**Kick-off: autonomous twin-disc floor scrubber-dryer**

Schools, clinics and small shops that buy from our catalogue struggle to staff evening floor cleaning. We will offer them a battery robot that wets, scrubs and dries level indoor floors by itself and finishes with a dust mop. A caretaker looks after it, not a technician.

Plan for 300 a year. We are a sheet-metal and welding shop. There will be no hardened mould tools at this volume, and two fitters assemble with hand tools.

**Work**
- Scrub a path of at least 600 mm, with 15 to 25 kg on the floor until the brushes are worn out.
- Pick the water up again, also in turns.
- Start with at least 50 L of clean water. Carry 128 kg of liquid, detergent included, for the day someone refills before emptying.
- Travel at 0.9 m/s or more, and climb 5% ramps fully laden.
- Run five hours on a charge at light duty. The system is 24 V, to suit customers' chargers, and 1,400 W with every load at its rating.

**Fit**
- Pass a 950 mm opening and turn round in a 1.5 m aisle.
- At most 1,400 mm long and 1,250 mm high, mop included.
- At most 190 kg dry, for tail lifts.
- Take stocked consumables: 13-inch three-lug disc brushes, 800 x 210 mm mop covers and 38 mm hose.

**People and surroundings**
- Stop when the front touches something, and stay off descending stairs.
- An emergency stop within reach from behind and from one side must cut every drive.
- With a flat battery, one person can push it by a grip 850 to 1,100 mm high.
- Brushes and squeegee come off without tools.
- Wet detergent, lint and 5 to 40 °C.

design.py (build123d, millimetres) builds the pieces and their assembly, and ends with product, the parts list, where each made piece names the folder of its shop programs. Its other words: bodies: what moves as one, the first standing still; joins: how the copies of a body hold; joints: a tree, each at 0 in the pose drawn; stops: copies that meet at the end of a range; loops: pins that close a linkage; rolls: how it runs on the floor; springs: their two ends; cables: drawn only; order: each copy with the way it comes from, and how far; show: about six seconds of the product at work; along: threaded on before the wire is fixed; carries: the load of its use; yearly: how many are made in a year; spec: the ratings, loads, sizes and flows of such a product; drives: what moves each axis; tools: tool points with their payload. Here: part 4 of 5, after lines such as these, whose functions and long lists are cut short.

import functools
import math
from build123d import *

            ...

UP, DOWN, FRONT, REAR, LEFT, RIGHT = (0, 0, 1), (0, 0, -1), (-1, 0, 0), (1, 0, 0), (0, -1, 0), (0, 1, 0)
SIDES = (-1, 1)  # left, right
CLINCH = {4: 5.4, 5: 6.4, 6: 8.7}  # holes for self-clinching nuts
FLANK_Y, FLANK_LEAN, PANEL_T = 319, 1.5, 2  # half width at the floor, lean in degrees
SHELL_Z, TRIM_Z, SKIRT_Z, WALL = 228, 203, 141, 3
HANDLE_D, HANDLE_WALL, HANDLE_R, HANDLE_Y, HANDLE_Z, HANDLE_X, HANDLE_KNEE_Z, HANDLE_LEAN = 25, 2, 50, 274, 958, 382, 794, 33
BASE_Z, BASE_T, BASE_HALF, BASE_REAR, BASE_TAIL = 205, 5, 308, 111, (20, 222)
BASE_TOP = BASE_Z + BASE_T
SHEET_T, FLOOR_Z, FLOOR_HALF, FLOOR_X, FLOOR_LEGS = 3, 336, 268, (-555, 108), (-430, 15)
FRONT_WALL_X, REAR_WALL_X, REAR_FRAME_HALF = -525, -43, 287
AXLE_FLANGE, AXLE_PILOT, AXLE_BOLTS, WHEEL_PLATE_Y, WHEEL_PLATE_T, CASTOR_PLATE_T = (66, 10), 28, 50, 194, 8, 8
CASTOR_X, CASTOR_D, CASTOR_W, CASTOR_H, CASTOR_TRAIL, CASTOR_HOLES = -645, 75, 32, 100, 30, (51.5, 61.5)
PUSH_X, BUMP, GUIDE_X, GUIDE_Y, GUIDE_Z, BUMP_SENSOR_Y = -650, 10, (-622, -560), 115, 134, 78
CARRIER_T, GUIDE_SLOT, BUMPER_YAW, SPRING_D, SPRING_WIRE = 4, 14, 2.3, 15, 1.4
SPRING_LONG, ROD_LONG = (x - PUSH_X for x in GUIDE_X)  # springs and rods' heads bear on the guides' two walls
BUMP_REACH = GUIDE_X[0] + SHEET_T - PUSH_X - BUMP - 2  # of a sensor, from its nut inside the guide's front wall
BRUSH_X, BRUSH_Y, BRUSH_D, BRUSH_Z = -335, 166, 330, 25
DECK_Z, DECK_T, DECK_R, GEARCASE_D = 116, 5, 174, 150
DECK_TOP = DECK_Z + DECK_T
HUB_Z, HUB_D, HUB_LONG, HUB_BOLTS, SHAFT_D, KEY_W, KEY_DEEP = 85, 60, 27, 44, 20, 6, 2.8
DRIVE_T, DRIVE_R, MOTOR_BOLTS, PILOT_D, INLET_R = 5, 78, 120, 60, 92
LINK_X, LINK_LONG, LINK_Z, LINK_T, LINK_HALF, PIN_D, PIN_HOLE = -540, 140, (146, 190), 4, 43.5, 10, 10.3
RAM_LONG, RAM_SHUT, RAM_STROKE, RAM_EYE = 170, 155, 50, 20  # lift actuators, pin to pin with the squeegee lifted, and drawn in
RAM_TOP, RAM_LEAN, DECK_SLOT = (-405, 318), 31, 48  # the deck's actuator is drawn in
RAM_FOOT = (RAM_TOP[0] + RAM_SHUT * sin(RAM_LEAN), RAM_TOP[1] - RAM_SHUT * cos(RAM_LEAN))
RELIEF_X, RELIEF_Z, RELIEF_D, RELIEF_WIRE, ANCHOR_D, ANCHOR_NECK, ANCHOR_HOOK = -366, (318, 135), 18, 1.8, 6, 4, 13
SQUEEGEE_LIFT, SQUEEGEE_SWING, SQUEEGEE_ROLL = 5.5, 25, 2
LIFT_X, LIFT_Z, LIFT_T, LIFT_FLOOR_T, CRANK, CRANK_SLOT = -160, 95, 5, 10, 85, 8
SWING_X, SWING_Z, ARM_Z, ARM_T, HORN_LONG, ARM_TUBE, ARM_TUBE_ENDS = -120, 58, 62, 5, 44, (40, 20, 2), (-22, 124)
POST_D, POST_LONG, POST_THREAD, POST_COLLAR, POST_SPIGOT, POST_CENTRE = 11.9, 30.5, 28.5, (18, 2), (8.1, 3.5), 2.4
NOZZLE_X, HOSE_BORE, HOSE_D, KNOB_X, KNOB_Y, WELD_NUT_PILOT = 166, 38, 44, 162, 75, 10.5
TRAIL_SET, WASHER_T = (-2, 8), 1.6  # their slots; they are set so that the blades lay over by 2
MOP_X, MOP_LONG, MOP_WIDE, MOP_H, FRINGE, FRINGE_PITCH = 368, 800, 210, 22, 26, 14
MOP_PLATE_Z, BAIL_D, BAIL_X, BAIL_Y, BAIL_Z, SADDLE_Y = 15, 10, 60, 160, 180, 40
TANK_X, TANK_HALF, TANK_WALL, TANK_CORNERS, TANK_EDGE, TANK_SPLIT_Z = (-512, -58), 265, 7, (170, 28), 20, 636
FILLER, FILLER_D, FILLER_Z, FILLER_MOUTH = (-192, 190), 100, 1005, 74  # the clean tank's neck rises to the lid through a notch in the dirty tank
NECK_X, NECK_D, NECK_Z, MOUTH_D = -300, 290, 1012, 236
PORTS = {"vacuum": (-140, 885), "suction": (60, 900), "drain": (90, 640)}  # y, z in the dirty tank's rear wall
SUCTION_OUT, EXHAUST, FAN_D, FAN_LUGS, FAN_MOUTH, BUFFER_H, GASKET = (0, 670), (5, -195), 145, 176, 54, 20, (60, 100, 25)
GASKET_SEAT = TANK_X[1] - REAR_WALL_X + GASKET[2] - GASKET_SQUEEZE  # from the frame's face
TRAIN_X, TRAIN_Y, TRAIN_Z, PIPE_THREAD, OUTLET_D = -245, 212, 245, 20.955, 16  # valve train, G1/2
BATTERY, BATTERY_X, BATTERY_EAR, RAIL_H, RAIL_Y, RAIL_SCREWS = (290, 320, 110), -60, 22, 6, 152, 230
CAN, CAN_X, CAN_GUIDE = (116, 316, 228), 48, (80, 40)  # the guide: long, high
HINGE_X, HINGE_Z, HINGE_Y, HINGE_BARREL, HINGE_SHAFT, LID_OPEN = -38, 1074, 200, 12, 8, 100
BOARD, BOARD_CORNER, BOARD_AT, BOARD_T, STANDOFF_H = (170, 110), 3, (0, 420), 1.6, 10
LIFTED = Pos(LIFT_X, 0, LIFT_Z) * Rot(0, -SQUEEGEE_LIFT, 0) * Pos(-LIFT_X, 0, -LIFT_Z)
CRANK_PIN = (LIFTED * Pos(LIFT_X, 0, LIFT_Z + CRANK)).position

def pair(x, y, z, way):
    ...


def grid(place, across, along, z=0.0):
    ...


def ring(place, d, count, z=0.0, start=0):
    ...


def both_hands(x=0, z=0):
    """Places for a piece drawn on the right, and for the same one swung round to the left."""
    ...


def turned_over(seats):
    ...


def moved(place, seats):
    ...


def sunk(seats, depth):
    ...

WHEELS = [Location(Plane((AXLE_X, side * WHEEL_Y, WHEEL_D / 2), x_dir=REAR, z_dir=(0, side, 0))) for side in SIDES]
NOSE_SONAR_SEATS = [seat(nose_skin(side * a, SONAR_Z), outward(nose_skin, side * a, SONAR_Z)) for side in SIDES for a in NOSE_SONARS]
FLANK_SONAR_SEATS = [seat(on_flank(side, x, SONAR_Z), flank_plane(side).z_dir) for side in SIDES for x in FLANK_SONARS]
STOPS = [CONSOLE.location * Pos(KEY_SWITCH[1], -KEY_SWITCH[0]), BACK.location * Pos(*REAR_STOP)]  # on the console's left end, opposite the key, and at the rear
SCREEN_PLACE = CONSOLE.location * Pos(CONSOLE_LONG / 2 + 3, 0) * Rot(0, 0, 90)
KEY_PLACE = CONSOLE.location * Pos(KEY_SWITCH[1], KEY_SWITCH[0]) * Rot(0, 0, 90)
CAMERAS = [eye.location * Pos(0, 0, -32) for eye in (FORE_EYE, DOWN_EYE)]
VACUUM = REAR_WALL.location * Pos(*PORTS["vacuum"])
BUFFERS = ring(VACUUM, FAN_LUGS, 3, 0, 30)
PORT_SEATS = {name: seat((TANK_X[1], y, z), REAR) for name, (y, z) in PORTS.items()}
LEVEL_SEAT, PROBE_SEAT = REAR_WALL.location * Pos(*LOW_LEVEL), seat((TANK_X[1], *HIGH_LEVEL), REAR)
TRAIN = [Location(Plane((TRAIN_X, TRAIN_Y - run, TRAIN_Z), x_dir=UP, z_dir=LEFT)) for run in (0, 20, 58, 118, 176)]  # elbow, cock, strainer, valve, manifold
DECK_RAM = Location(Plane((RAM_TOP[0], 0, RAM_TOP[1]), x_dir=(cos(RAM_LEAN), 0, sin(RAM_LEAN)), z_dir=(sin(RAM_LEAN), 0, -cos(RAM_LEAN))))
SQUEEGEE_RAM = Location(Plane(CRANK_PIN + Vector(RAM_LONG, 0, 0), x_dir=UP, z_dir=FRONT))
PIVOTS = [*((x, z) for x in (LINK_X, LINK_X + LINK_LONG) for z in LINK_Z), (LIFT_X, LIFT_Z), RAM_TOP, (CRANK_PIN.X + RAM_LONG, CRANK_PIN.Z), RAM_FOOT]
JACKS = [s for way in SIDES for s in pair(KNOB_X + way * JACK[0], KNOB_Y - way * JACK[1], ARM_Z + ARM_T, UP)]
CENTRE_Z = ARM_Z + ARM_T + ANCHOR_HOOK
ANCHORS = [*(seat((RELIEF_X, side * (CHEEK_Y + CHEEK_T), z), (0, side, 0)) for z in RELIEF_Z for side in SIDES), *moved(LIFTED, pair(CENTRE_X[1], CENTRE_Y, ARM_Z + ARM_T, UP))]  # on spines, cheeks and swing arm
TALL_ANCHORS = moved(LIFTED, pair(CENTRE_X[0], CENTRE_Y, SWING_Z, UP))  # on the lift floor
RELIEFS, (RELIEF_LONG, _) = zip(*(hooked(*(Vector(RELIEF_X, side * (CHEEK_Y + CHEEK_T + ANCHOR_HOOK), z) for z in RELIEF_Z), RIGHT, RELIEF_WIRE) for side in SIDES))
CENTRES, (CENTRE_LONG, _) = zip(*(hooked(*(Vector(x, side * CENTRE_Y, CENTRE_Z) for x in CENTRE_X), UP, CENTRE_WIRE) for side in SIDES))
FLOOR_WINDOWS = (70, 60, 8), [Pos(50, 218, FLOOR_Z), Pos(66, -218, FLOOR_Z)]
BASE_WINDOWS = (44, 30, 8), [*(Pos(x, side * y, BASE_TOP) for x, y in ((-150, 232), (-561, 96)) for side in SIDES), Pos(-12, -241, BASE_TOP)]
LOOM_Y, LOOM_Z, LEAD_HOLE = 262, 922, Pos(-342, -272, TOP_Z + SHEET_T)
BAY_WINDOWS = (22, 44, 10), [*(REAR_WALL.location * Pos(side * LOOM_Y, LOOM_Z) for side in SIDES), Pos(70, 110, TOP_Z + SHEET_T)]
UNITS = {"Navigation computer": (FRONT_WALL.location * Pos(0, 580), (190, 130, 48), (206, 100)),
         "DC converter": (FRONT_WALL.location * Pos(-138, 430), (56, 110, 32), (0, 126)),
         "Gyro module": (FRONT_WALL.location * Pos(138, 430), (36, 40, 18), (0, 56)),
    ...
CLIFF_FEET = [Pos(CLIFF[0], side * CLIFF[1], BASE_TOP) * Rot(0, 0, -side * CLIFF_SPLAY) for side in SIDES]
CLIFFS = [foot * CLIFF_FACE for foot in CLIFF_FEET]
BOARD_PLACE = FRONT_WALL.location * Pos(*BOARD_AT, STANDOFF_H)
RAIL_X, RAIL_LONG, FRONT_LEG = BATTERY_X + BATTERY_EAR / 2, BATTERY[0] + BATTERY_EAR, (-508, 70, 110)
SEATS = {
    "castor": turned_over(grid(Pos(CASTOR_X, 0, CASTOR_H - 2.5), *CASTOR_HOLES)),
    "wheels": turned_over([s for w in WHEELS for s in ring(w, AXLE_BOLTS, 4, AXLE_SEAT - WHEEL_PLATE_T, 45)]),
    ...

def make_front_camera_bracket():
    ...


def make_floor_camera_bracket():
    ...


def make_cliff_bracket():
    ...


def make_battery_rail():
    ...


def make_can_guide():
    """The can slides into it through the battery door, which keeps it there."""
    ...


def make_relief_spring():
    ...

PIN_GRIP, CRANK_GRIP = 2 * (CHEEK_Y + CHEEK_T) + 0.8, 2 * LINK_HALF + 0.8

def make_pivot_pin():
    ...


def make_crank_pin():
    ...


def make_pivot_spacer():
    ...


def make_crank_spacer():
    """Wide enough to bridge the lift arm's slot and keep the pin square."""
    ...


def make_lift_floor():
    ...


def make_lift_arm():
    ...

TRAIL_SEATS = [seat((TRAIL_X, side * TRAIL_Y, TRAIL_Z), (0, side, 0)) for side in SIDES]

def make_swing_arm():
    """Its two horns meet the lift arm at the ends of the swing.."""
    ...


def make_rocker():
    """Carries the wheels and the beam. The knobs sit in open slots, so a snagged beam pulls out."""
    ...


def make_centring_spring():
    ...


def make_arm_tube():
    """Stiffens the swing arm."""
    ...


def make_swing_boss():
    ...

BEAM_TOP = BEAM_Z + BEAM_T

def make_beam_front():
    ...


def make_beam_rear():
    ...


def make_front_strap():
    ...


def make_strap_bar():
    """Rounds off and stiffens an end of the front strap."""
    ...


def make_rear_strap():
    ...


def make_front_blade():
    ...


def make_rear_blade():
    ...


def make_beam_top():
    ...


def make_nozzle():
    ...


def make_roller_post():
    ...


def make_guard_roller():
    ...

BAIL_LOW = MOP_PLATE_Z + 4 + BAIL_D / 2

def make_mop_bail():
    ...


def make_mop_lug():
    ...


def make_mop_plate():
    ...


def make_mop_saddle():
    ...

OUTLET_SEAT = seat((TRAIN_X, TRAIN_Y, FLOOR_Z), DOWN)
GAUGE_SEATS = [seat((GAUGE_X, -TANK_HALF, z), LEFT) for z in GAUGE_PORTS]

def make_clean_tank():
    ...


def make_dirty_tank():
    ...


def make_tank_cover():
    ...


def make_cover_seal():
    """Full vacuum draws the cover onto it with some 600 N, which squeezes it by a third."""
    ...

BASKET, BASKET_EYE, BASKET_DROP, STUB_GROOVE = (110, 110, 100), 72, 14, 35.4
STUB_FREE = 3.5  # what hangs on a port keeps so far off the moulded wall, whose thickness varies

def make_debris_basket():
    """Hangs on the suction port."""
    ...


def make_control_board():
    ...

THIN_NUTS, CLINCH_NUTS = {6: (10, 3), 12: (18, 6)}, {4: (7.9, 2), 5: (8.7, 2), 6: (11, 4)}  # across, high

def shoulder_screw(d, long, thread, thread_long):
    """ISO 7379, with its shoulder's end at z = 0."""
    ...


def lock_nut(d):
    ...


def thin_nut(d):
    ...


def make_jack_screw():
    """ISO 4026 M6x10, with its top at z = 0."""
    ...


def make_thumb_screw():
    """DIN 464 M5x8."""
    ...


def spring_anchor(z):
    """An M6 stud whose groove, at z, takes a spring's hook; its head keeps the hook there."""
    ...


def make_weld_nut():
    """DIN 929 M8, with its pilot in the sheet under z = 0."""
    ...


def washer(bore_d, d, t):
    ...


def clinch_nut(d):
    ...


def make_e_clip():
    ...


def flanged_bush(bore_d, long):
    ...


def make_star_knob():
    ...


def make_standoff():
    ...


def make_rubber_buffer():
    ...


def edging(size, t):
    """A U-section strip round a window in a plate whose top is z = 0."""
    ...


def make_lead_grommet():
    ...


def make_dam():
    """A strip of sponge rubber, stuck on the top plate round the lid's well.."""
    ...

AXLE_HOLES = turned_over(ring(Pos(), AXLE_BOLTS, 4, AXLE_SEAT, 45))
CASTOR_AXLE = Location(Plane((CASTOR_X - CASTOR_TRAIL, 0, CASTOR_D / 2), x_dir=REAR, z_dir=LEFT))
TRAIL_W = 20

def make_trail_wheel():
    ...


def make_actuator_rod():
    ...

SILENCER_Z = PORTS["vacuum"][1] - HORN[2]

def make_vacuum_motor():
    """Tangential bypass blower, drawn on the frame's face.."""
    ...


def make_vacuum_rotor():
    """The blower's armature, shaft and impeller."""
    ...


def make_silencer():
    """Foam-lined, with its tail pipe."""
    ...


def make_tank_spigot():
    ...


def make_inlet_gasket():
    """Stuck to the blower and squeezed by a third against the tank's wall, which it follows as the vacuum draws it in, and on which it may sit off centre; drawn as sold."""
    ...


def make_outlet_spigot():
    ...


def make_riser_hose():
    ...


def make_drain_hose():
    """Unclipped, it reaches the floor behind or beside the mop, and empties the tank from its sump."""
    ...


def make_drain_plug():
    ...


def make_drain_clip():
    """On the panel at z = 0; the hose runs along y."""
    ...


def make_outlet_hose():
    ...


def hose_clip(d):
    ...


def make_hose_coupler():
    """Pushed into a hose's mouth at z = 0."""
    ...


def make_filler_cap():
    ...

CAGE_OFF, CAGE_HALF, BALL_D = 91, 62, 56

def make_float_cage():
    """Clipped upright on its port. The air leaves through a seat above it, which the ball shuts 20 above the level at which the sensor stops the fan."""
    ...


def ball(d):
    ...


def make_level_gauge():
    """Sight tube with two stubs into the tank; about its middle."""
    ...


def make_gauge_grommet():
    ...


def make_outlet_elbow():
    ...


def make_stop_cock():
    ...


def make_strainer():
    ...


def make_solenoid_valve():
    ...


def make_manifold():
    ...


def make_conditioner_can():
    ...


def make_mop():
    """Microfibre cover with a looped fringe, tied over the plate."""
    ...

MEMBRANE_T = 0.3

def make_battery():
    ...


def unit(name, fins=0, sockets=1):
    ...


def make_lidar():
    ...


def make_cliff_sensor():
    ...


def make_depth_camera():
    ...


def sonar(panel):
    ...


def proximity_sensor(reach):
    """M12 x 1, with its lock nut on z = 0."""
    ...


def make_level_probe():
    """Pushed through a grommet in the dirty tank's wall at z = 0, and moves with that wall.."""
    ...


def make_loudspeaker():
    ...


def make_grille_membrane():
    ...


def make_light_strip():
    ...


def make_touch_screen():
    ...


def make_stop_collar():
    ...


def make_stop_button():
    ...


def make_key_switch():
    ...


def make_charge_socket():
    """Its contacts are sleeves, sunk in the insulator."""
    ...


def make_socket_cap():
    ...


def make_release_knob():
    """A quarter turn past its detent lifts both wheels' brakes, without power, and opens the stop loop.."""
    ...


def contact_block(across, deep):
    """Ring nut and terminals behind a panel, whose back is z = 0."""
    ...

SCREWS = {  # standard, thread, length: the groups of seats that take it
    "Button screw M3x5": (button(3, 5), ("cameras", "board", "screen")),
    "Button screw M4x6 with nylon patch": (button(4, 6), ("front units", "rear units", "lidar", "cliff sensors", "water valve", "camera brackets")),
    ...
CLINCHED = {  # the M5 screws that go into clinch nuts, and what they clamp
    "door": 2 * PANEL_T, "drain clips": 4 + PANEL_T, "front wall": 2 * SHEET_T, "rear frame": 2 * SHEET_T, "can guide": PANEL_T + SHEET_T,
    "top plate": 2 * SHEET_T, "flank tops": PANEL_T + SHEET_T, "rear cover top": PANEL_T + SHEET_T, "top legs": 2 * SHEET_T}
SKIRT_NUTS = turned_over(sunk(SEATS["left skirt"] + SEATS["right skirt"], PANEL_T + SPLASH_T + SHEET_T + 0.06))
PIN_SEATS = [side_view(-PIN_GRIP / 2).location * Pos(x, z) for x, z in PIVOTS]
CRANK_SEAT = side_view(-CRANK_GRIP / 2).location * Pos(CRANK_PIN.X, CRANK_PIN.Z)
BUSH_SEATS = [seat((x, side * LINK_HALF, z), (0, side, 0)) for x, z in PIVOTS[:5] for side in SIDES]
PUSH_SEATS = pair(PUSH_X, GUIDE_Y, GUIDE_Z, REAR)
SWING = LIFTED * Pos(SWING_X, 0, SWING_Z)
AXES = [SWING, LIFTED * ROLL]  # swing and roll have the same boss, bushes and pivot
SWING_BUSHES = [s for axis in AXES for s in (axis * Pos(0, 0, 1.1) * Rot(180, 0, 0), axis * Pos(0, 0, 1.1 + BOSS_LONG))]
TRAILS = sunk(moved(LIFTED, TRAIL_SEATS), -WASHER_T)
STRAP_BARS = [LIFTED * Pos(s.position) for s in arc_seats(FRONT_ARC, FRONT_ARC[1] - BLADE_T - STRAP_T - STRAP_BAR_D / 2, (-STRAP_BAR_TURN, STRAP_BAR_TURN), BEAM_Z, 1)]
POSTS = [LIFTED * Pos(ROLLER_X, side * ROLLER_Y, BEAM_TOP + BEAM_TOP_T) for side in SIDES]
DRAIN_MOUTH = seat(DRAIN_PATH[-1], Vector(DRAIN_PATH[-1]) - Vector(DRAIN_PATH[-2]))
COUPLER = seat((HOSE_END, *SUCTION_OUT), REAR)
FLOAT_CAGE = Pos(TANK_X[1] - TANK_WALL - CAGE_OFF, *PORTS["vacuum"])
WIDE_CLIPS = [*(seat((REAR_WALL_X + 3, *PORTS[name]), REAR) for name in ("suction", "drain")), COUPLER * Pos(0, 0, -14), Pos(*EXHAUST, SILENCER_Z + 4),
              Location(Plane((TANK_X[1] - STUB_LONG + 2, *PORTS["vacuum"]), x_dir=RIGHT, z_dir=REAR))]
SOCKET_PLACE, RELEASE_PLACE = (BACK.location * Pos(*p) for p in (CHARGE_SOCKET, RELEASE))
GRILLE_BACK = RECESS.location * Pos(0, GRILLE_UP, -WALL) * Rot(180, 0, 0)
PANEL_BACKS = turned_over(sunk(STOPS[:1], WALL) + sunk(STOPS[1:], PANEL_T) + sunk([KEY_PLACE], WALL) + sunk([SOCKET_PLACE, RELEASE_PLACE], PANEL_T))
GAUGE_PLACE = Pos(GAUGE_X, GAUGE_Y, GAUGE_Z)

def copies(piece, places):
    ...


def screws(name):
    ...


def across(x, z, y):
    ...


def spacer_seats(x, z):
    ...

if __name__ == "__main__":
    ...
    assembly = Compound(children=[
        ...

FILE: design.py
        *copies(make_actuator_rod(), [DECK_RAM * Pos(0, 0, RAM_SHUT - RAM_LONG), SQUEEGEE_RAM]),  # Actuator rod
        *copies(spring_anchor(ANCHOR_HOOK), ANCHORS),  # Spring anchor
        *copies(spring_anchor(CENTRE_Z - SWING_Z), TALL_ANCHORS),  # Tall spring anchor
        *copies(make_relief_spring(), RELIEFS),  # Relief spring
        *copies(make_pivot_pin(), PIN_SEATS),  # Pivot pin
        CRANK_SEAT * make_crank_pin(),  # Crank pin-1
        *copies(make_e_clip(), [*sunk(PIN_SEATS, PIN_GRIP + 1.05), *sunk([CRANK_SEAT], CRANK_GRIP + 1.05), *sunk([*PIN_SEATS, CRANK_SEAT], -0.05)]),  # E-clip
        *copies(make_pivot_spacer(), [s for x, z in PIVOTS[5:] for s in spacer_seats(x, z)]),  # Pivot spacer
        *copies(make_crank_spacer(), spacer_seats(CRANK_PIN.X, CRANK_PIN.Z)),  # Crank spacer
        *copies(flanged_bush(10, 7), BUSH_SEATS),  # Pivot bush

        LIFTED * make_lift_floor(),  # Lift floor-1
        *copies(make_lift_arm(), moved(LIFTED, across(0, 0, LINK_HALF - LIFT_T / 2))),  # Lift arm
        LIFTED * make_swing_arm(),  # Swing arm-1
        LIFTED * Pos(SWING_X, 0, ARM_Z + ARM_T + ARM_TUBE[1] / 2) * make_arm_tube(),  # Arm tube-1
        *copies(make_centring_spring(), moved(LIFTED, CENTRES)),  # Centring spring
        LIFTED * make_rocker(),  # Rocker-1
        *copies(make_swing_boss(), sunk(AXES, -1.1)),  # Swing boss
        *copies(flanged_bush(16, 12), SWING_BUSHES),  # Swing bush
        *copies(shoulder_screw(16, 40, 12, 18), AXES),  # Swing pivot
        *copies(thin_nut(12), turned_over(sunk(AXES[:1], LIFT_FLOOR_T) + sunk(AXES[1:], ARM_T))),  # Jam nut M12
        *copies(make_trail_wheel(), TRAILS),  # Trail wheel
        *copies(shoulder_screw(8, TRAIL_W, 6, 11), TRAILS),  # Trail axle
        *copies(washer(6.4, 12, WASHER_T), sunk(TRAILS, WASHER_T)),  # Washer M6
        *copies(make_jack_screw(), moved(LIFTED, sunk(JACKS, ARM_T - 10))),  # Jack screw
        *copies(thin_nut(6), moved(LIFTED, turned_over(sunk(TRAIL_SEATS, ARM_T)) + JACKS)),  # Jam nut M6
        *copies(make_star_knob(), moved(LIFTED, across(KNOB_X, ARM_Z + ARM_T, KNOB_Y))),  # Star knob
        LIFTED * make_beam_top(),  # Beam top-1
        *copies(make_weld_nut(), moved(LIFTED, pair(KNOB_X, KNOB_Y, BEAM_TOP, DOWN))),  # Weld nut
        LIFTED * make_beam_front(),  # Beam front-1

        LIFTED * make_beam_rear(),  # Beam rear-1
        LIFTED * Pos(NOZZLE_X, 0, BEAM_TOP) * make_nozzle(),  # Nozzle-1
        LIFTED * make_front_blade(),  # Front blade-1
        LIFTED * make_rear_blade(),  # Rear blade-1
        LIFTED * make_front_strap(),  # Front strap-1
        *copies(make_strap_bar(), STRAP_BARS),  # Strap bar
        LIFTED * make_rear_strap(),  # Rear strap-1
        *copies(make_roller_post(), POSTS),  # Roller post
        *copies(make_guard_roller(), sunk(POSTS, -2.1)),  # Guard roller
        *copies(washer(8.4, 24, 2), sunk(POSTS, -POST_LONG)),  # Washer M8
        *copies(lock_nut(8), sunk(POSTS, -POST_LONG - 2) + turned_over(sunk(PUSH_SEATS, CARRIER_T))),  # Lock nut M8

        *copies(make_mop_lug(), both_hands(BAIL_X)),  # Mop lug
        Pos() * make_mop_bail(),  # Mop bail-1
        Pos() * make_mop_plate(),  # Mop plate-1
        *copies(make_mop_saddle(), across(MOP_X, MOP_PLATE_Z + 4, SADDLE_Y)),  # Mop saddle
        Pos(MOP_X, 0) * make_mop(),  # Mop-1

        Pos() * make_clean_tank(),  # Clean tank-1
        Pos() * make_dirty_tank(),  # Dirty tank-1
        Pos(NECK_X, 0, NECK_Z) * make_tank_cover(),  # Tank cover-1
        Pos(NECK_X, 0, NECK_Z) * make_cover_seal(),  # Cover seal-1
        Pos(TANK_X[1] - TANK_WALL - STUB_FREE - BASKET[0] / 2 - 1, PORTS["suction"][0], PORTS["suction"][1] - BASKET_EYE) * make_debris_basket(),  # Debris basket-1
        FLOAT_CAGE * make_float_cage(),  # Float cage-1
        FLOAT_CAGE * Pos(0, 0, BALL_D / 2 + 3 - CAGE_HALF) * ball(BALL_D),  # Float ball-1
        Pos(*FILLER, FILLER_Z) * make_filler_cap(),  # Filler cap-1
        GAUGE_PLACE * make_level_gauge(),  # Level gauge-1
        *copies(make_gauge_grommet(), [*GAUGE_SEATS, PROBE_SEAT]),  # Gauge grommet
        GAUGE_PLACE * Pos(0, 0, 28) * ball(8),  # Gauge float-1
        *copies(make_tank_spigot(), [PORT_SEATS[name] for name in ("suction", "drain", "vacuum")]),  # Tank spigot
        OUTLET_SEAT * make_outlet_spigot(),  # Outlet spigot-1
        Pos() * make_drain_hose(),  # Drain hose-1
        DRAIN_MOUTH * make_drain_plug(),  # Drain plug-1
        *copies(make_drain_clip(), sunk(SEATS["drain clips"], 4)),  # Drain clip
        Pos() * make_riser_hose(),  # Riser hose-1
        COUPLER * make_hose_coupler(),  # Hose coupler-1
        *copies(hose_clip(HOSE_D), WIDE_CLIPS),  # Wide hose clip
        OUTLET_SEAT * Pos(0, 0, 4) * make_outlet_hose(),  # Outlet hose-1
        *copies(hose_clip(22), sunk([OUTLET_SEAT], -14) + sunk([OUTLET_SEAT], TRAIN_Z + 34 - FLOOR_Z)),  # Narrow hose clip
        TRAIN[0] * make_outlet_elbow(),  # Outlet elbow-1
        TRAIN[1] * make_stop_cock(),  # Stop cock-1
        TRAIN[2] * make_strainer(),  # Strainer-1
        TRAIN[3] * make_solenoid_valve(),  # Solenoid valve-1
        TRAIN[4] * make_manifold(),  # Manifold-1
        VACUUM * make_vacuum_motor(),  # Vacuum motor-1
        VACUUM * make_vacuum_rotor(),  # Vacuum rotor-1
        VACUUM * Pos(0, 0, GASKET_SEAT - GASKET[2]) * make_inlet_gasket(),  # Inlet gasket-1
        *copies(make_rubber_buffer(), BUFFERS),  # Rubber buffer
        Pos(*EXHAUST, SILENCER_Z) * make_silencer(),  # Silencer-1
        Pos(CAN_X, 0, FLOOR_Z) * make_conditioner_can(),  # Conditioner can-1
        Pos() * make_can_guide(),  # Can guide-1

        *copies(make_battery_rail(), both_hands(RAIL_X, BASE_TOP)),  # Battery rail
        Pos(BATTERY_X, 0, BASE_TOP + RAIL_H) * make_battery(),  # Battery-1
        BOARD_PLACE * make_control_board(),  # Control board-1
        *copies(make_standoff(), sunk(SEATS["board"], BOARD_T + STANDOFF_H)),  # Standoff
        UNITS["Navigation computer"][0] * unit("Navigation computer", 14, 7),  # Navigation computer-1
        UNITS["DC converter"][0] * unit("DC converter", 5, 2),  # DC converter-1
        UNITS["Gyro module"][0] * unit("Gyro module"),  # Gyro module-1
        UNITS["Wheel driver"][0] * unit("Wheel driver", 12, 5),  # Wheel driver-1
        UNITS["Brush and vacuum driver"][0] * unit("Brush and vacuum driver", 12, 5),  # Brush and vacuum driver-1
        UNITS["Main contactor"][0] * unit("Main contactor", 0, 2),  # Main contactor-1
        UNITS["Main fuse"][0] * unit("Main fuse", 0, 2),  # Main fuse-1
        UNITS["Dosing pump"][0] * unit("Dosing pump", 0, 2),  # Dosing pump-1
        UNITS["Lidar"][0] * make_lidar(),  # Lidar-1
        *copies(make_cliff_sensor(), CLIFFS),  # Cliff sensor
        *copies(make_cliff_bracket(), CLIFF_FEET),  # Cliff bracket
        *copies(make_depth_camera(), CAMERAS),  # Depth camera
        Pos() * make_front_camera_bracket(),  # Front camera bracket-1
        Pos() * make_floor_camera_bracket(),  # Floor camera bracket-1
        *copies(sonar(WALL), NOSE_SONAR_SEATS),  # Nose sonar
        *copies(sonar(PANEL_T), FLANK_SONAR_SEATS),  # Flank sonar
        LEVEL_SEAT * proximity_sensor(REAR_WALL_X - TANK_X[1] - 0.5),  # Level sensor-1
        PROBE_SEAT * make_level_probe(),  # Level probe-1
        GRILLE_BACK * make_grille_membrane(),  # Grille membrane-1
        GRILLE_BACK * Pos(0, 0, MEMBRANE_T) * make_loudspeaker(),  # Loudspeaker-1
        Pos() * make_light_strip(),  # Light strip-1
        SCREEN_PLACE * make_touch_screen(),  # Touch screen-1
        KEY_PLACE * make_key_switch(),  # Key switch-1
        *copies(make_stop_collar(), STOPS),  # Stop collar
        *copies(make_stop_button(), STOPS),  # Stop button
        SOCKET_PLACE * make_charge_socket(),  # Charge socket-1
        SOCKET_PLACE * make_socket_cap(),  # Socket cap-1
        RELEASE_PLACE * make_release_knob(),  # Release knob-1
        *copies(contact_block(38, 45), PANEL_BACKS[:2]),  # Stop contacts
        PANEL_BACKS[2] * contact_block(30, 42),  # Key contacts-1
        PANEL_BACKS[3] * contact_block(20, 26),  # Socket nut-1
        PANEL_BACKS[4] * contact_block(38, 36),  # Release drum-1

        *copies(edging(FLOOR_WINDOWS[0], SHEET_T), FLOOR_WINDOWS[1]),  # Floor edging
        *copies(edging(BASE_WINDOWS[0], BASE_T), BASE_WINDOWS[1]),  # Base edging
        *copies(edging(BAY_WINDOWS[0], SHEET_T), BAY_WINDOWS[1]),  # Bay edging
        LEAD_HOLE * make_lead_grommet(),  # Lead grommet-1
        Pos() * make_dam(),  # Dam-1

        *copies(clinch_nut(4), turned_over(sunk(SEATS["console"], WALL + SHEET_T))),  # Clinch nut M4
        *copies(clinch_nut(5), turned_over([s for group, grip in CLINCHED.items() for s in sunk(SEATS[group], grip)])),  # Clinch nut M5
        *copies(clinch_nut(6), turned_over(sunk(SEATS["handle"], HANDLE_D + PANEL_T + SHEET_T))),  # Clinch nut M6
        *copies(lock_nut(5), SKIRT_NUTS),  # Lock nut M5
        *copies(make_thumb_screw(), SEATS["door"]),  # Thumb screw
        *screws("Button screw M3x5"),  # Button screw M3x5
        *screws("Button screw M4x6 with nylon patch"),  # Button screw M4x6 with nylon patch
        *screws("Button screw M4x8"),  # Button screw M4x8
        *screws("Button screw M5x8 with nylon patch"),  # Button screw M5x8 with nylon patch
        *screws("Button screw M5x10 A2 with nylon patch"),  # Button screw M5x10 A2 with nylon patch
        *screws("Button screw M5x16 A2"),  # Button screw M5x16 A2
        *screws("Button screw M6x8 with nylon patch"),  # Button screw M6x8 with nylon patch
        *screws("Button screw M8x12 with nylon patch"),  # Button screw M8x12 with nylon patch
        *screws("Cap screw M4x20 A2 with nylon patch"),  # Cap screw M4x20 A2 with nylon patch
        *screws("Cap screw M5x8 A2 with nylon patch"),  # Cap screw M5x8 A2 with nylon patch
        *screws("Cap screw M6x16 A2 with nylon patch"),  # Cap screw M6x16 A2 with nylon patch
        *screws("Cap screw M6x35 with nylon patch"),  # Cap screw M6x35 with nylon patch
        *screws("Cap screw M8x10 A2 with nylon patch"),  # Cap screw M8x10 A2 with nylon patch
        *screws("Cap screw M8x20 A2 with nylon patch"),  # Cap screw M8x20 A2 with nylon patch
        *screws("Countersunk screw M4x8 A2 with nylon patch"),  # Countersunk screw M4x8 A2 with nylon patch
        *screws("Countersunk screw M5x12"),  # Countersunk screw M5x12
        *screws("Tapping screw 4.2x16"),  # Tapping screw 4.2x16
    ])


# ---------------------------------------------------------------- the product

STEEL, STAINLESS, ALUMINIUM = "mild steel S235", "stainless steel 304", "aluminium 5052-H32"
BLACK, RED = "#1d1d1c paint", "#b8262b rubber"
MADE = {
    (STEEL, BLACK): ["Base plate", "Spine", "Keel", "Castor plate", "Bumper guide", "Wheel plate", "Gusset", "Top plate", "Deck plate", "Deck rim", "Deck cheek", "Guard band", "Guard top"],
    ("structural steel S355", "zinc steel"): ["Tank floor", "Lift floor", "Lift arm"],
    (STEEL, "zinc steel"): ["Front wall", "Rear frame", "Cliff bracket", "Bumper carrier", "Deck link", "Mop lug", "Mop bail", "Can guide"],
    (ALUMINIUM, BLACK): ["Left flank", "Right flank", "Left quarter", "Right quarter", "Rear panel", "Battery door", "Top frame", "Console", "Lid", "Lid arm"],
    (ALUMINIUM, "aluminium"): ["Front camera bracket", "Floor camera bracket", "Mop plate"],
    (STAINLESS, "stainless steel"): ["Handle", "Skirt strap", "Drive plate", "Swing arm", "Arm tube", "Rocker", "Swing boss", "Beam top", "Beam front", "Beam rear", "Nozzle", "Front strap", "Strap bar", "Rear strap",
                                     "Roller post", "Debris basket", "Relief spring", "Centring spring"],
    ("stainless steel 420", "stainless steel"): ["Pivot pin", "Crank pin"],
    ("aluminium 6061-T6", "aluminium"): ["Brush hub", "Handle plug"],
    ("acetal (POM)", "black plastic"): ["Pivot spacer", "Crank spacer", "Battery rail", "Mop saddle"],
    ("acetal (POM)", "#56634e plastic"): ["Guard roller"],
    ("ABS", "#f4f1ee paint"): ["Front shell"],
    ("ABS", "#1d1d1c plastic"): ["Lower trim", "Top surround", "Bumper", "Upper rib", "Lower rib", "Tank cover"],
    ("PC", "#22e4ee plastic"): ["Light band"],
    ("acrylic", "#202024 plastic"): ["Camera window", "Roof window"],
    ("HDPE", "#2a2c2e plastic"): ["Clean tank", "Dirty tank"],
    ("rubber NR", RED): ["Left skirt", "Right skirt", "Front blade", "Rear blade"],
    ("foam", "black rubber"): ["Cover seal"],
    ("spring steel", "zinc steel"): ["Bumper spring"],
    ("FR4", "green plastic"): ["Control board"],
}


def thread(d, pitch, start, end, male=False):
    return {"male": male, "d": d, "pitch": pitch, "from": list(start), "to": list(end)}


def along_z(d, pitch, z0, z1, male=False):
    return thread(d, pitch, (0, 0, z0), (0, 0, z1), male)


def tapped(seats, d, pitch, depth):
    return [thread(d, pitch, s.position, (s * Pos(0, 0, -depth)).position) for s in seats]


def bought(name, material, finish, grams, *threads, **more):
    return {"bought": name, "material": material, "finish": finish, "grams": grams, **({"threads": list(threads)} if threads else {}), **more}


def pipe_threads(long):
    return along_z(PIPE_THREAD, 1.814, 0, 11), along_z(PIPE_THREAD, 1.814, long, long + 10, True)


HUB_MOTOR = "brushless geared hub motor 24 V 300 W, 140 x 50, 20 N m, flange-mounted, with encoder and spring brake with cable release"
CASTOR = "swivel castor, top plate 77 x 67, 75 x 32 polyurethane, 150 kg"
GEARMOTOR = "upright DC gear motor 24 V 150 W, 11:1, 270 rpm, sealed"
ACTUATOR = "electric linear actuator 24 V, 750 N, 12 mm/s, stroke 50, with potentiometer"
STOP, KEY = "emergency stop switch, 30 mm mushroom, for a 22.3 hole, 2 NC, 24 V 10 A", "on-off key switch for a 22.3 hole, 24 V 10 A"
SOCKET = "touch-proof panel charging socket 22 mm, 2 poles, 24 V 25 A, with break contact and tethered cap"
RELEASER = "quarter-turn brake release with detent, for two Bowden cables and a 22.3 hole, with break contact"
FLOAT, GAUGE = "float shut-off cage with ball, for a 38 mm port", "sight tube 12 x 250 with float"
HINGE, BLOWER = "embedded torque hinge 7.5 N m, knurled barrel 12 and knurled shaft 8", "tangential bypass vacuum motor 24 V 340 W, 18000 rpm, 13 kPa"
SONAR, HOSE = "ultrasonic range sensor 18 mm, 5 V, sealed", "wire-reinforced suction hose, 38 mm bore"
EDGING, A2 = "U-section rubber grommet edging", {"material": "stainless steel", "finish": "stainless steel"}
M22, M22_NUT = along_z(22, 1.5, 0, -13, True), along_z(22, 1.5, 0, 12)
BOUGHT = {
    "Wheel stator": bought(HUB_MOTOR, "steel", "zinc steel", 2600, *tapped(AXLE_HOLES, 6, 1, AXLE_FLANGE[1])),
    "Wheel rotor": bought(HUB_MOTOR, "aluminium", "aluminium", 1700),
    "Tyre": bought(HUB_MOTOR, "polyurethane", "#2b2b2d rubber", 150),
    "Castor top": bought(CASTOR, "steel", "zinc steel", 200), "Castor fork": bought(CASTOR, "steel", "zinc steel", 160),
    "Castor hub": bought(CASTOR, "PA6", "light grey plastic", 40), "Castor tread": bought(CASTOR, "polyurethane", "#5a5a5c rubber", 85),
    "Brush motor": bought(GEARMOTOR, "aluminium", "aluminium", 5600, *tapped(turned_over(ring(Pos(), MOTOR_BOLTS, 4, DECK_TOP, 45)), 8, 1.25, 18)),
    "Brush shaft": bought(GEARMOTOR, "stainless steel", "stainless steel", 250, along_z(8, 1.25, HUB_Z + 0.5, HUB_Z + 19)),
    "Brush": bought("13 inch disc brush, polypropylene tufts, three-lug twist lock", "PP", "#d9d6cf plastic", 1200),
    "Actuator case": bought(ACTUATOR, "aluminium", "aluminium", 820), "Actuator rod": bought(ACTUATOR, "steel", "chrome", 150),
    "Trail wheel": bought("solid wheel 50 x 20, bore 8, plain bearing, polyurethane, 40 kg", "polyurethane", "grey plastic", 38),
    "Mop": bought("flat microfibre dust mop cover 800 x 210, fringed, tie-on", "fabric", "#55527f fabric", 320),
    "Guard pad": bought("self-adhesive bumper pad 16 x 2", "rubber", "#6a6d72 rubber", 0.5),
    "Star knob": bought("star knob 40, M8x16 stud, DIN 6336", "PA6-GF30", "black plastic", 29, along_z(8, 1.25, 0, -16, True)),
    "Pivot bush": bought("flanged plain bush 10 x 12 x 7, flange 18, plastic", "filled pa6 with solid lubricant", "dark grey plastic", 0.56),
    "Swing bush": bought("flanged plain bush 16 x 18 x 12, flange 24, plastic", "filled pa6 with solid lubricant", "dark grey plastic", 1.2),
    "Hinge barrel": bought(HINGE, "zinc", "zinc steel", 20), "Hinge shaft": bought(HINGE, "steel", "zinc steel", 16),
    "Trail axle": bought("shoulder screw 8 x 20, M6, ISO 7379, stainless A2", "stainless steel", "stainless steel", 15, along_z(6, 1, 0, -11, True)),
    "Bumper rod": bought("shoulder screw 10 x 90, M8, ISO 7379, stainless A2", "stainless steel", "stainless steel", 69, along_z(8, 1.25, 0, -13, True)),
    **{name: bought(f"tension spring anchor M6 with groove, {long} long, stainless A2", "stainless steel", "stainless steel", grams, along_z(6, 1, 0, -5, True))
       for name, long, grams in (("Spring anchor", 16, 6), ("Tall spring anchor", 25, 8))},
    "Thumb screw": bought("knurled thumb screw M5 x 8, DIN 464, stainless A2", "stainless steel", "stainless steel", 16, along_z(5, 0.8, 0, -8, True)),
    "Washer M8": bought("large washer ISO 7093 M8, 24 x 2, stainless A2", "stainless steel", "stainless steel", 6),
    "Swing pivot": bought("shoulder screw 16 x 40, M12, ISO 7379, stainless A2", "stainless steel", "stainless steel", 108, along_z(12, 1.75, 0, -18, True)),
    "Weld nut": bought("hexagon weld nut M8, DIN 929, stainless A2", "stainless steel", "stainless steel", 6, along_z(8, 1.25, -0.9, 6.5)),
    "Standoff": bought("brass board pillar M3, 10 high, with stud", "brass", "brass", 2.2, along_z(3, 0.5, 0, -6, True), along_z(3, 0.5, STANDOFF_H, STANDOFF_H - 6)),
    "Rubber buffer": bought("rubber buffer mount 20 x 20 M6, two tapped holes", "rubber NR", "black rubber", 17, along_z(6, 1, 0, 6), along_z(6, 1, BUFFER_H, BUFFER_H - 6)),
    "Vacuum motor": bought(BLOWER, "aluminium", "zinc steel", 1600), "Vacuum rotor": bought(BLOWER, "steel", "zinc steel", 500),
    **{f"{name} edging": bought(f"{EDGING} for {t} mm sheet, {long} long", "rubber EPDM", "black rubber", round(long / 50))
       for name, t, long in (("Floor", SHEET_T, 245), ("Base", BASE_T, 135), ("Bay", SHEET_T, 115))},
    "Gauge grommet": bought("top-hat grommet, 11 mm stem in a 16 mm hole", "rubber EPDM", "black rubber", 1.5),
    "Lead grommet": bought("rubber grommet 10 x 7 for 3 mm sheet", "rubber EPDM", "black rubber", 0.6),
    "Dam": bought("self-adhesive closed-cell sponge strip 8 x 10, EPDM, 1850 long", "foam", "black rubber", 25),
    "Grille membrane": bought("self-adhesive waterproof acoustic mesh, 196 x 70", "fabric", "light grey fabric", 2),
    "Silencer": bought("foam-lined exhaust silencer with tail pipe, 38 mm", "PP", "black plastic", 380),
    "Tank spigot": bought("spin-weld hose spigot 38 mm with bead, polyethylene", "HDPE", "black plastic", 24),
    "Inlet gasket": bought("self-adhesive closed-cell vacuum motor gasket 100 x 60 x 25, soft EPDM", "foam", "black rubber", 19),
    "Outlet spigot": bought("spin-weld hose spigot 16 mm with bead, polyethylene", "HDPE", "black plastic", 7),
    "Riser hose": bought(HOSE + ", 380 long", "rubber EPDM", "black rubber", 180),
    "Drain hose": bought("drain hose, 38 mm bore, 1200 long", "rubber EPDM", "black rubber", 540), "Drain plug": bought("push-in hose plug 38 mm", "rubber EPDM", "black rubber", 45),
    "Drain clip": bought("snap-in pipe clip 44 mm", "PP", "black plastic", 8),
    "Outlet hose": bought("water hose, 16 mm bore, 70 long", "rubber EPDM", "black rubber", 16),
    "Hose coupler": bought("straight hose coupler 38 mm", "PP", "black plastic", 11), "Filler cap": bought("vented push-in tank cap 74 mm", "rubber EPDM", "black rubber", 45),
    "Wide hose clip": bought("worm-drive hose clip 32-50, stainless", "stainless steel", "stainless steel", 20),
    "Narrow hose clip": bought("worm-drive hose clip 16-25, stainless", "stainless steel", "stainless steel", 15),
    "Float cage": bought(FLOAT, "PP", "black plastic", 150), "Float ball": bought(FLOAT, "PP", "white plastic", 18, rattles=True),
    "Level gauge": bought(GAUGE, "PC", "clear", 23), "Gauge float": bought(GAUGE, "PP", "red plastic", 0.2, rattles=True),
    "Outlet elbow": bought("elbow hose barb fitting G1/2, hose 16 mm", "PP", "black plastic", 24, along_z(PIPE_THREAD, 1.814, 20, 30, True)),
    "Stop cock": bought("brass stop cock G1/2 with T handle, 15 bar", "brass", "chrome", 110, *pipe_threads(38)),
    "Strainer": bought("in-line strainer G1/2 with bowl, 50 mesh", "PP", "grey plastic", 70, *pipe_threads(60)),
    "Solenoid valve": bought("direct-acting water solenoid valve 2/2, G1/2, 24 V 6 W, closed at rest", "PA6-GF30", "black plastic", 260, *pipe_threads(58)),
    "Manifold": bought("hose manifold G1/2, two barbs 8 mm and one 4 mm", "PP", "black plastic", 25, along_z(PIPE_THREAD, 1.814, 0, 11)),
    "Deck inlet": bought("elbow hose barb fitting M12x1.5, hose 8 mm, brass", "brass", "brass", 45, along_z(12, 1.5, 0, -8, True)),
    "Conditioner can": bought("canister 8 L with cap and suction tube", "HDPE", "white plastic", 400),
    "Battery": bought("LiFePO4 battery pack 24 V 80 Ah, 100 A, with protection board and thermistor", "steel", "dark grey paint", 17500),
    "Navigation computer": bought("fanless navigation computer 12 V 30 W, with Wi-Fi and 4G", "aluminium", "aluminium", 1300),
    "DC converter": bought("DC converter 24 V to 12 V 10 A, with remote on-off", "aluminium", "aluminium", 300),
    "Gyro module": bought("gyro module 5 V, six axes", "aluminium", "black paint", 50),
    "Wheel driver": bought("two-channel brushless servo driver 24 V 2 x 30 A, CAN", "aluminium", "aluminium", 560),
    "Brush and vacuum driver": bought("three-channel motor driver 24 V 3 x 25 A, CAN", "aluminium", "aluminium", 500),
    "Main contactor": bought("DC contactor 24 V 100 A", "PA6-GF30", "black plastic", 330),
    "Main fuse": bought("fuse block 32 V with return bar, 80 A main fuse, 25 A and 15 A branches", "PA6-GF30", "black plastic", 90),
    "Dosing pump": bought("peristaltic dosing pump 24 V 5 W", "PP", "grey plastic", 210),
    "Lidar": bought("2D lidar 270 degrees, 25 m, 12 V 4 W, Ethernet", "aluminium", "black paint", 280),
    "Cliff sensor": bought("infrared time-of-flight drop sensor 5 V, 1 m", "ABS", "black plastic", 20),
    "Depth camera": bought("stereo depth camera 90 x 25 x 25, USB 5 V 3 W", "aluminium", "aluminium", 72, *tapped(turned_over(grid(Pos(), 45, 0)), 3, 0.5, 4)),
    "Nose sonar": bought(SONAR + ", light grey", "PBT-GF30", "#d8d6d4 plastic", 12), "Flank sonar": bought(SONAR + ", black", "PBT-GF30", "black plastic", 12),
    "Bumper sensor": bought("inductive proximity sensor M12x1, 24 V, NPN, 8 mm range", "stainless steel", "stainless steel", 22, along_z(12, 1, 0, -14, True)),
    "Level sensor": bought("capacitive level sensor M12x1, 24 V, NPN", "PBT-GF30", "black plastic", 14, along_z(12, 1, 0, -14, True)),
    "Level probe": bought("push-in capacitive level probe, 11 mm stem, 24 V, NPN, sealed", "PP", "black plastic", 12),
    "Loudspeaker": bought("voice loudspeaker 66 mm square, 8 ohm, 5 W", "steel", "black paint", 130),
    "Light strip": bought("side-emitting LED strip 24 V 8 W, cyan, 10 x 5", "silicone", "white plastic", 50),
    "Touch screen": bought("10.1 inch panel-mount touch screen 12 V 8 W", "ABS", "black plastic", 750),
    "Key switch": bought(KEY, "zinc", "black plastic", 45, M22), "Key contacts": bought(KEY, "PA6", "dark grey plastic", 25, M22_NUT),
    "Stop collar": bought(STOP, "PA6", "black plastic", 12, M22), "Stop button": bought(STOP, "PA6", "#e0382e plastic", 10), "Stop contacts": bought(STOP, "PA6", "dark grey plastic", 32, M22_NUT),
    "Charge socket": bought(SOCKET, "PA6", "black plastic", 20, M22), "Socket nut": bought(SOCKET, "PA6", "black plastic", 10, M22_NUT),
    "Socket cap": bought(SOCKET, "rubber EPDM", "black rubber", 5),
    "Release knob": bought(RELEASER, "PA6-GF30", "yellow plastic", 35, M22), "Release drum": bought(RELEASER, "zinc", "zinc steel", 90, M22_NUT),
    "Washer M6": {"bought": "ISO7089 M6", **A2}, "Jack screw": {"bought": "ISO4026 M6x10", **A2}, "E-clip": {"bought": "DIN6799 8", **A2},
    **{f"Lock nut M{d}": {"bought": f"ISO7040 M{d}", **A2} for d in (5, 8)}, **{f"Jam nut M{d}": {"bought": f"ISO4035 M{d}", **A2} for d in THIN_NUTS},
    **{f"Clinch nut M{d}": {"bought": f"CLINCH M{d}"} for d in CLINCH},
    **{name: {"bought": f"{standard} {'M' * (standard != 'TAPPING')}{d}x{long}", **(A2 if " A2" in name else {})} for name, ((standard, d, long), _) in SCREWS.items()},
}


def named(name, *numbers):
    return [f"{name}-{k}" for k in numbers or (1,)]


def one(*names):
    return [f"{name}-1" for name in names]


def two(*names):
    return [f"{name}-{k}" for name in names for k in (1, 2)]


def run(name, first, last):
    return named(name, *range(first, last + 1))


def fixings(group):
    """The screws of a group of seats, by their names as copies."""
    name, groups = next((name, groups) for name, (_, groups) in SCREWS.items() if group in groups)
    first = sum(len(SEATS[g]) for g in groups[:groups.index(group)])
    return run(name, first + 1, first + len(SEATS[group]))


def clinched(*groups):
    """The clinch nuts behind these groups of seats."""
    owners = [group for group in CLINCHED for _ in SEATS[group]]
    return [f"Clinch nut M5-{k}" for k, owner in enumerate(owners, 1) if owner in groups]


def axis_of(place):
    return (place * Pos(0, 0, 1)).position - place.position


def joined(how, host, guests):
    return [[guest, host, how] for guest in guests]


def paired(how, hosts, guests):
    return [[guest, host, how] for host, guest in zip(hosts, guests)]


def put(names, way=None, travel=0, **more):
    return {"put": names, **({"from": list(way), "travel": travel} if way else {}), **more}


def in_turn(names, way, travel):
    return [put([name], way, travel) for name in names]


def on_seats(names, seats, travel):
    """Each copy along its own seat's axis; those that share a way share a step."""
    ways = {}
    for name, place in zip(names, seats):
        ways.setdefault(tuple(round(v, 5) + 0.0 for v in axis_of(place)), []).append(name)
    return [put(group, way, travel) for way, group in ways.items()]


def screwed(*groups):
    length = lambda group: next(size[2] for size, groups in SCREWS.values() if group in groups)
    return [step for group in groups for step in on_seats(fixings(group), SEATS[group], length(group) + 2)]


def group(name, steps, way=None, travel=0, **more):
    return [{"group": name, "steps": steps}, put(["@" + name], way, travel, **more)]


def sideways(names, travel, inward=False):
    return [put([name], (0, -side if inward else side, 0), travel) for name, side in zip(names, SIDES)]


def pinned(*numbers, way=([0, -110, 0],)):
    return [put(named("Pivot pin", *numbers), path=list(way)), *clipped(*numbers)]


def clips(*numbers):
    """The E-clips of these pins: those on the right, then those on the left."""
    return named("E-clip", *numbers, *(k + len(PIVOTS) + 1 for k in numbers))


def clipped(*numbers):
    return [put(clips(*numbers)[::-side][:len(numbers)], path=[[-11.5, 0, 0], [0, -14 * side, 0]]) for side in SIDES]


def hinge(name, on, moves, at, axis, **more):
    return {"name": name, "type": "hinge", "on": on, "moves": moves, "at": list(at), "axis": list(axis), **more}


def slide(name, on, moves, place, low, high):
    return {"name": name, "type": "slide", "on": on, "moves": moves, "at": list(place.position), "axis": list(axis_of(place)), "range": [low, high]}


def turn_slide(name, on, moves, at, axis, about, ranges, **more):
    return {"name": name, "type": "turn-slide", "on": on, "moves": moves, "at": list(at), "axis": list(axis), "about": list(about), "range": ranges, **more}


def pivot(k):
    return PIVOTS[k][0], 0, PIVOTS[k][1]


HANDS, TILTED, AFT = ("left", "right"), axis_of(LIFTED), axis_of(LIFTED * Rot(0, 90, 0))
SQUEEGEE_DOWN = -round(CRANK * sin(SQUEEGEE_LIFT) + CRANK_SLOT / 2, 1)  # to the floor, and on until the pin floats in the middle of its slots
LINK_SHORT = LINK_LONG - math.sqrt(LINK_LONG ** 2 - BRUSH_Z ** 2)
DECK_DOWN = round(math.dist(RAM_TOP, (RAM_FOOT[0] - LINK_SHORT, RAM_FOOT[1] - BRUSH_Z - DECK_SLOT / 2)) - RAM_SHUT, 1)  # likewise
FLOOR_NUTS, TOP_NUTS = clinched("front wall", "rear frame", "can guide"), clinched("flank tops", "rear cover top", "top legs")

BODIES = {
    "frame": one("Base plate"),
    **{f"{hand} wheel": named("Wheel rotor", k) + named("Tyre", k) for k, hand in enumerate(HANDS, 1)},
    "castor fork": one("Castor fork"), "castor wheel": one("Castor hub", "Castor tread"),
    "bumper": one("Bumper", "Bumper carrier") + two("Bumper rod") + named("Lock nut M8", 3, 4) + fixings("bumper"),
    "lower link": named("Deck link", 1) + named("Pivot bush", 1, 2, 5, 6), "upper link": named("Deck link", 2) + named("Pivot bush", 3, 4, 7, 8),
    "deck": one("Deck plate", "Left skirt", "Right skirt") + two("Deck rim", "Deck cheek", "Guard band", "Guard top", "Guard pad", "Skirt strap", "Brush motor", "Deck inlet")
            + named("Pivot pin", 3, 4) + clips(3, 4) + named("Spring anchor", 3, 4) + run("Lock nut M5", 1, 6) + [s for g in ("brush motors", "guard tops", "left skirt", "right skirt") for s in fixings(g)],
    "deck pin": named("Pivot pin", 8) + clips(8) + named("Pivot spacer", 5, 6),
    **{f"{hand} brush": [f"{name}-{k + 1}" for name in ("Brush shaft", "Brush hub", "Drive plate", "Brush")] + fixings("drive plates")[3 * k:3 * k + 3] + fixings("shaft ends")[k:k + 1] for k, hand in enumerate(HANDS)},
    "deck actuator": named("Actuator case", 1), "deck rod": named("Actuator rod", 1), "squeegee actuator": named("Actuator case", 2), "squeegee rod": named("Actuator rod", 2),
    "crank pin": one("Crank pin") + two("Crank spacer") + clips(9),
    "lift arm": one("Lift floor", "Swing pivot", "Jam nut M12") + two("Lift arm") + named("Pivot bush", 9, 10) + two("Tall spring anchor"),
    "swing arm": one("Swing arm", "Arm tube", "Swing boss") + two("Swing bush") + named("Swing pivot", 2) + named("Jam nut M12", 2) + named("Spring anchor", 5, 6) + fixings("roll stop"),
    "squeegee": one("Rocker", "Beam top", "Beam front", "Beam rear", "Nozzle", "Front blade", "Rear blade", "Front strap", "Rear strap") + named("Swing boss", 2) + named("Swing bush", 3, 4) + run("Jack screw", 1, 4) + run("Jam nut M6", 1, 6)
                + two("Trail axle", "Washer M6", "Weld nut", "Star knob", "Strap bar", "Roller post", "Washer M8", "Lock nut M8") + fixings("front strap") + fixings("rear strap"),
    **{f"{hand} roller": named("Guard roller", k) for k, hand in enumerate(HANDS, 1)},
    **{f"{hand} trail wheel": named("Trail wheel", k) for k, hand in enumerate(HANDS, 1)},
    "bail": one("Mop bail"), "mop": one("Mop plate", "Mop") + two("Mop saddle") + fixings("saddles"),
    "lid": one("Lid") + two("Lid arm", "Hinge shaft"), "impeller": one("Vacuum rotor"),
}

JOINTS = [
    *(hinge(f"{hand} wheel", "frame", f"{hand} wheel", place.position, LEFT) for hand, place in zip(HANDS, WHEELS)),
    hinge("castor swivel", "frame", "castor fork", (CASTOR_X, 0, CASTOR_H), UP),
    hinge("castor wheel", "castor fork", "castor wheel", CASTOR_AXLE.position, LEFT),
    turn_slide("bumper", "frame", "bumper", (sum(GUIDE_X) / 2, 0, GUIDE_Z), REAR, UP, {"slide": [0, BUMP], "turn": [-BUMPER_YAW, BUMPER_YAW]}, after={"bumper.slide": BUMP / 2}),
    hinge("deck actuator", "frame", "deck actuator", pivot(5), RIGHT),
    slide("deck lift", "deck actuator", "deck rod", DECK_RAM, 0, RAM_STROKE),
    hinge("lower link", "frame", "lower link", pivot(0), RIGHT), hinge("upper link", "frame", "upper link", pivot(1), RIGHT), hinge("deck pitch", "lower link", "deck", pivot(2), RIGHT),
    turn_slide("deck float", "deck", "deck pin", pivot(7), DOWN, RIGHT, {"slide": [0, DECK_SLOT]}, holds_by="load", after={"deck lift": RAM_STROKE}),
    *(hinge(f"{hand} brush", "deck", f"{hand} brush", (BRUSH_X, side * BRUSH_Y, DECK_Z), (0, 0, side)) for hand, side in zip(HANDS, SIDES)),
    hinge("squeegee actuator", "frame", "squeegee actuator", pivot(6), RIGHT),
    slide("squeegee lift", "squeegee actuator", "squeegee rod", SQUEEGEE_RAM, SQUEEGEE_DOWN, 0),
    hinge("lift arm", "frame", "lift arm", pivot(4), RIGHT),
    turn_slide("squeegee float", "lift arm", "crank pin", CRANK_PIN, AFT, RIGHT, {"slide": [0, CRANK_SLOT]}, holds_by="load"),
    hinge("squeegee swing", "lift arm", "swing arm", SWING.position, TILTED, range=[-SQUEEGEE_SWING, SQUEEGEE_SWING]),
    hinge("squeegee roll", "swing arm", "squeegee", AXES[1].position, AFT, range=[-SQUEEGEE_ROLL, SQUEEGEE_ROLL], holds_by="load"),
    *(hinge(f"{hand} roller", "squeegee", f"{hand} roller", place.position, TILTED) for hand, place in zip(HANDS, POSTS)),
    *(hinge(f"{hand} trail wheel", "squeegee", f"{hand} trail wheel", place.position, LEFT) for hand, place in zip(HANDS, TRAILS)),
    hinge("mop bail", "frame", "bail", (BAIL_X, 0, BAIL_Z), LEFT, slack=True), hinge("mop", "bail", "mop", (MOP_X, 0, BAIL_LOW), LEFT, slack=True),
    hinge("lid", "frame", "lid", (HINGE_X, 0, HINGE_Z), RIGHT, range=[0, LID_OPEN], holds_by=one("Hinge barrel", "Hinge shaft")),
    hinge("impeller", "frame", "impeller", VACUUM.position, REAR),
]

JOINS = [
    *joined("weld", "Base plate-1", two("Spine", "Keel", "Wheel plate", "Gusset")), *joined("weld", "Castor plate-1", two("Spine")), *paired("weld", two("Spine"), two("Bumper guide")),
    *paired("weld", two("Wheel plate"), two("Gusset")), *paired("weld", two("Keel"), two("Gusset")), *paired("weld", two("Spine"), two("Keel")),
    *joined("weld", "Deck plate-1", two("Deck rim", "Deck cheek")), *paired("weld", two("Guard top"), two("Guard band")), *paired("glue", two("Guard band"), two("Guard pad")),
    *joined("weld", "Beam top-1", one("Beam front", "Beam rear", "Nozzle") + two("Roller post", "Weld nut")), *joined("weld", "Swing arm-1", one("Swing boss", "Arm tube")), ["Swing boss-1", "Arm tube-1", "weld"],
    *joined("weld", "Lift floor-1", two("Lift arm")), ["Swing boss-2", "Rocker-1", "weld"], *joined("weld", "Front strap-1", two("Strap bar")),
    *joined("weld", "Rear panel-1", one("Left quarter", "Right quarter")), *joined("weld", "Lid-1", two("Lid arm")),
    *joined("press", "Deck link-1", named("Pivot bush", 1, 2, 5, 6)), *joined("press", "Deck link-2", named("Pivot bush", 3, 4, 7, 8)), *paired("press", two("Lift arm"), named("Pivot bush", 9, 10)),
    *joined("press", "Swing boss-1", two("Swing bush")), *joined("press", "Swing boss-2", named("Swing bush", 3, 4)),
    *joined("press", "Rear panel-1", clinched("door", "drain clips")), *joined("press", "Tank floor-1", FLOOR_NUTS), *joined("press", "Top plate-1", TOP_NUTS), *joined("press", "Front wall-1", clinched("top plate")[:2]),
    *joined("press", "Rear frame-1", clinched("top plate")[2:] + run("Clinch nut M6", 1, 4)), *joined("press", "Top frame-1", two("Hinge barrel") + run("Clinch nut M4", 1, 4)), *paired("press", two("Lid arm"), two("Hinge shaft")),

    *paired("snap", 2 * (run("Pivot pin", 1, 8) + one("Crank pin")), run("E-clip", 1, 18)), *paired("snap", two("Drive plate"), two("Brush")),
    *joined("glue", "Front shell-1", one("Lower trim", "Upper rib", "Camera window", "Roof window", "Grille membrane") + run("Nose sonar", 1, 4)), ["Lower rib-1", "Lower trim-1", "glue"], ["Loudspeaker-1", "Grille membrane-1", "glue"],
    *joined("glue", "Left flank-1", run("Flank sonar", 1, 4)), *joined("glue", "Right flank-1", run("Flank sonar", 5, 8)),
    *joined("glue", "Top surround-1", one("Light band", "Top frame")), *joined("glue", "Top plate-1", one("Light strip", "Dam")), ["Cover seal-1", "Tank cover-1", "glue"], ["Inlet gasket-1", "Vacuum motor-1", "glue"],
    *joined("weld", "Dirty tank-1", run("Tank spigot", 1, 3)), ["Outlet spigot-1", "Clean tank-1", "weld"],
    *(join for host in one("Clean tank", "Level gauge") for join in joined("press", host, two("Gauge grommet"))), *(["Gauge grommet-3", host, "press"] for host in one("Dirty tank", "Level probe")),
    *joined("rests", "Tank floor-1", one("Clean tank", "Conditioner can")), ["Dirty tank-1", "Clean tank-1", "rests"], ["Cover seal-1", "Dirty tank-1", "rests"], ["Debris basket-1", "Tank spigot-1", "rests"],
    *(["Drain hose-1", clip, "snap"] for clip in two("Drain clip")), ["Silencer-1", "Vacuum motor-1", "press"],
    # Hoses, caps and plugs are pushed on by hand, and the hoses that carry water have clips; a clipped hose is drawn as stretched
    *paired("press", run("Tank spigot", 1, 3), one("Riser hose", "Drain hose", "Float cage")), *paired("press", one("Riser hose", "Clean tank", "Drain hose", "Charge socket"), one("Hose coupler", "Filler cap", "Drain plug", "Socket cap")),
    *paired("clamp", one("Riser hose", "Drain hose", "Riser hose", "Silencer", "Float cage"), run("Wide hose clip", 1, 5)), *joined("clamp", "Outlet hose-1", two("Narrow hose clip")), *joined("press", "Outlet hose-1", one("Outlet spigot", "Outlet elbow")),
    ["Mop-1", "Mop plate-1", "tie"],
    ["Castor tread-1", "Castor hub-1", "glue"],  # the castor's maker casts the tread onto the primed hub
]

ORDER = [
    # Chassis, welded in a jig
    put(one("Base plate")), put(two("Spine"), DOWN, 140), put(one("Castor plate"), DOWN, 20), *sideways(two("Bumper guide"), 20), put(two("Keel", "Wheel plate"), DOWN, 20), put(two("Gusset"), DOWN, 170),
    put(run("Base edging", 1, 5), in_place="threaded"),  # all edging is bent to its window and pushed onto the edge
    *screwed("flank feet"), put(two("Bumper sensor"), path=[[BUMP_REACH + 2, 0, 0], [0, 0, -40]]),
    put(two("Bumper spring"), FRONT, 20), put(one("Bumper carrier"), FRONT, 80), put(two("Bumper rod"), REAR, ROD_LONG + 20), put(named("Lock nut M8", 3, 4), FRONT, 15),
    # Wheels and floor sensors
    *(put([f"{name}-{k}" for name in ("Wheel stator", "Wheel rotor", "Tyre")], (0, side, 0), 60) for k, side in enumerate(SIDES, 1)), *screwed("wheels"),
    put(one("Castor top", "Castor fork", "Castor hub", "Castor tread"), DOWN, 20), *screwed("castor"),
    put(one("Lidar") + two("Cliff bracket"), UP, 45), *screwed("lidar", "cliff brackets"), *on_seats(two("Cliff sensor"), CLIFFS, 10), *screwed("cliff sensors"),
    # Scrub deck and its lift
    *group("deck", [
        put(one("Deck plate")), put(two("Deck rim"), DOWN, 30), put(two("Deck cheek"), UP, 20), *sideways(named("Spring anchor", 3, 4), 8),
        *(step for k, bushes in ((1, (1, 2, 5, 6)), (2, (3, 4, 7, 8))) for step in group(f"link {k}", [put(named("Deck link", k)), *on_seats(named("Pivot bush", *bushes), [BUSH_SEATS[n - 1] for n in bushes], 10)], UP, 100)),
        put(named("Actuator case", 1) + named("Actuator rod", 1), UP, 100), put(named("Pivot spacer", 5, 6), REAR, 60), *pinned(3, 4, 8),
        put(two("Deck inlet"), UP, 12), put(two("Brush motor", "Brush shaft"), UP, 45), *screwed("brush motors"), put(two("Brush hub"), DOWN, 30), put(two("Drive plate"), DOWN, 10), *screwed("drive plates", "shaft ends"),
        *(step for k, hand, side in zip((1, 2), HANDS, SIDES) for step in group(f"{hand} guard", [
            put(named("Guard band", k)), put(named("Guard top", k), UP, 10), put(named("Guard pad", k), (0, side, 0), 10), *in_turn([f"{hand.title()} skirt-1", f"Skirt strap-{k}"], DOWN, 70), *screwed(f"{hand} skirt"),
            *on_seats(run("Lock nut M5", 3 * k - 2, 3 * k), SKIRT_NUTS[3 * k - 3:], 10)], (0, side, 0), 130)),
        *screwed("guard tops")], DOWN, 340),
    put(named("Pivot spacer", 1, 2), UP, 40), *pinned(1, 2, 6), *(put(named("Relief spring", k), path=[[0, 4.5 * side, 0], [0, 0, 200]]) for k, side in enumerate(SIDES, 1)), *sideways(two("Spring anchor"), 30),
    # Squeegee lift
    put(named("Actuator case", 2) + named("Actuator rod", 2), DOWN, 100), put(named("Pivot spacer", 3, 4), REAR, 40), *pinned(7, way=[[0, -400, 0]]),
    *group("squeegee lift", [
        put(one("Lift floor")), put(two("Tall spring anchor"), TILTED, 8), *sideways(two("Lift arm"), 10), *on_seats(named("Pivot bush", 9, 10), BUSH_SEATS[8:], 10),
        *group("swing arm", [put(one("Swing arm")), put(one("Arm tube") + named("Spring anchor", 5, 6), TILTED, 10), put(one("Swing boss"), TILTED, 35), *on_seats(two("Swing bush"), SWING_BUSHES, 14), *screwed("roll stop")], TILTED, 150),
        put(one("Swing pivot"), TILTED, 60), put(one("Jam nut M12"), -TILTED, 20),
        *group("rocker", [put(one("Rocker")), put(named("Swing boss", 2), AFT, 12), *on_seats(named("Swing bush", 3, 4), SWING_BUSHES[2:], 14), put(run("Jack screw", 1, 4), TILTED, 8), put(run("Jam nut M6", 3, 6), TILTED, 8),
                          *sideways(two("Washer M6"), 10), *sideways(two("Trail wheel"), 10), *sideways(two("Trail axle"), 35), *sideways(two("Jam nut M6"), 10, True)], AFT, 20),
        put(named("Swing pivot", 2), AFT, 60), put(named("Jam nut M12", 2), path=[list(-AFT * 14), list(TILTED * 40)])], DOWN, 220),
    put(two("Crank spacer"), path=[[-90, 0, 0], [0, 0, 170]]), put(one("Crank pin"), LEFT, 100), *clipped(9), *pinned(5, way=[[0, -110, 0], [0, 0, -200]]),
    put(two("Centring spring"), TILTED, 15),
    # Water valves, battery rails and tank floor
    *group("valve train", [put(one("Solenoid valve")), put(one("Manifold"), LEFT, 15), *in_turn(one("Strainer", "Stop cock", "Outlet elbow"), RIGHT, 15), put(one("Outlet hose"), UP, 30), put(named("Narrow hose clip", 2, 1), UP, 70)], UP, 60),
    *screwed("water valve"), put(two("Battery rail"), UP, 20), *screwed("battery rails"), *group("tank floor", [put(one("Tank floor")), put(FLOOR_NUTS, DOWN, 6)], UP, 140), *screwed("tank floor"),
    # Tanks
    *group("clean tank", [put(one("Clean tank")), put(one("Outlet spigot"), DOWN, 12), put(two("Gauge grommet"), LEFT, 10), put(one("Level gauge", "Gauge float"), LEFT, 15)], UP, 50),
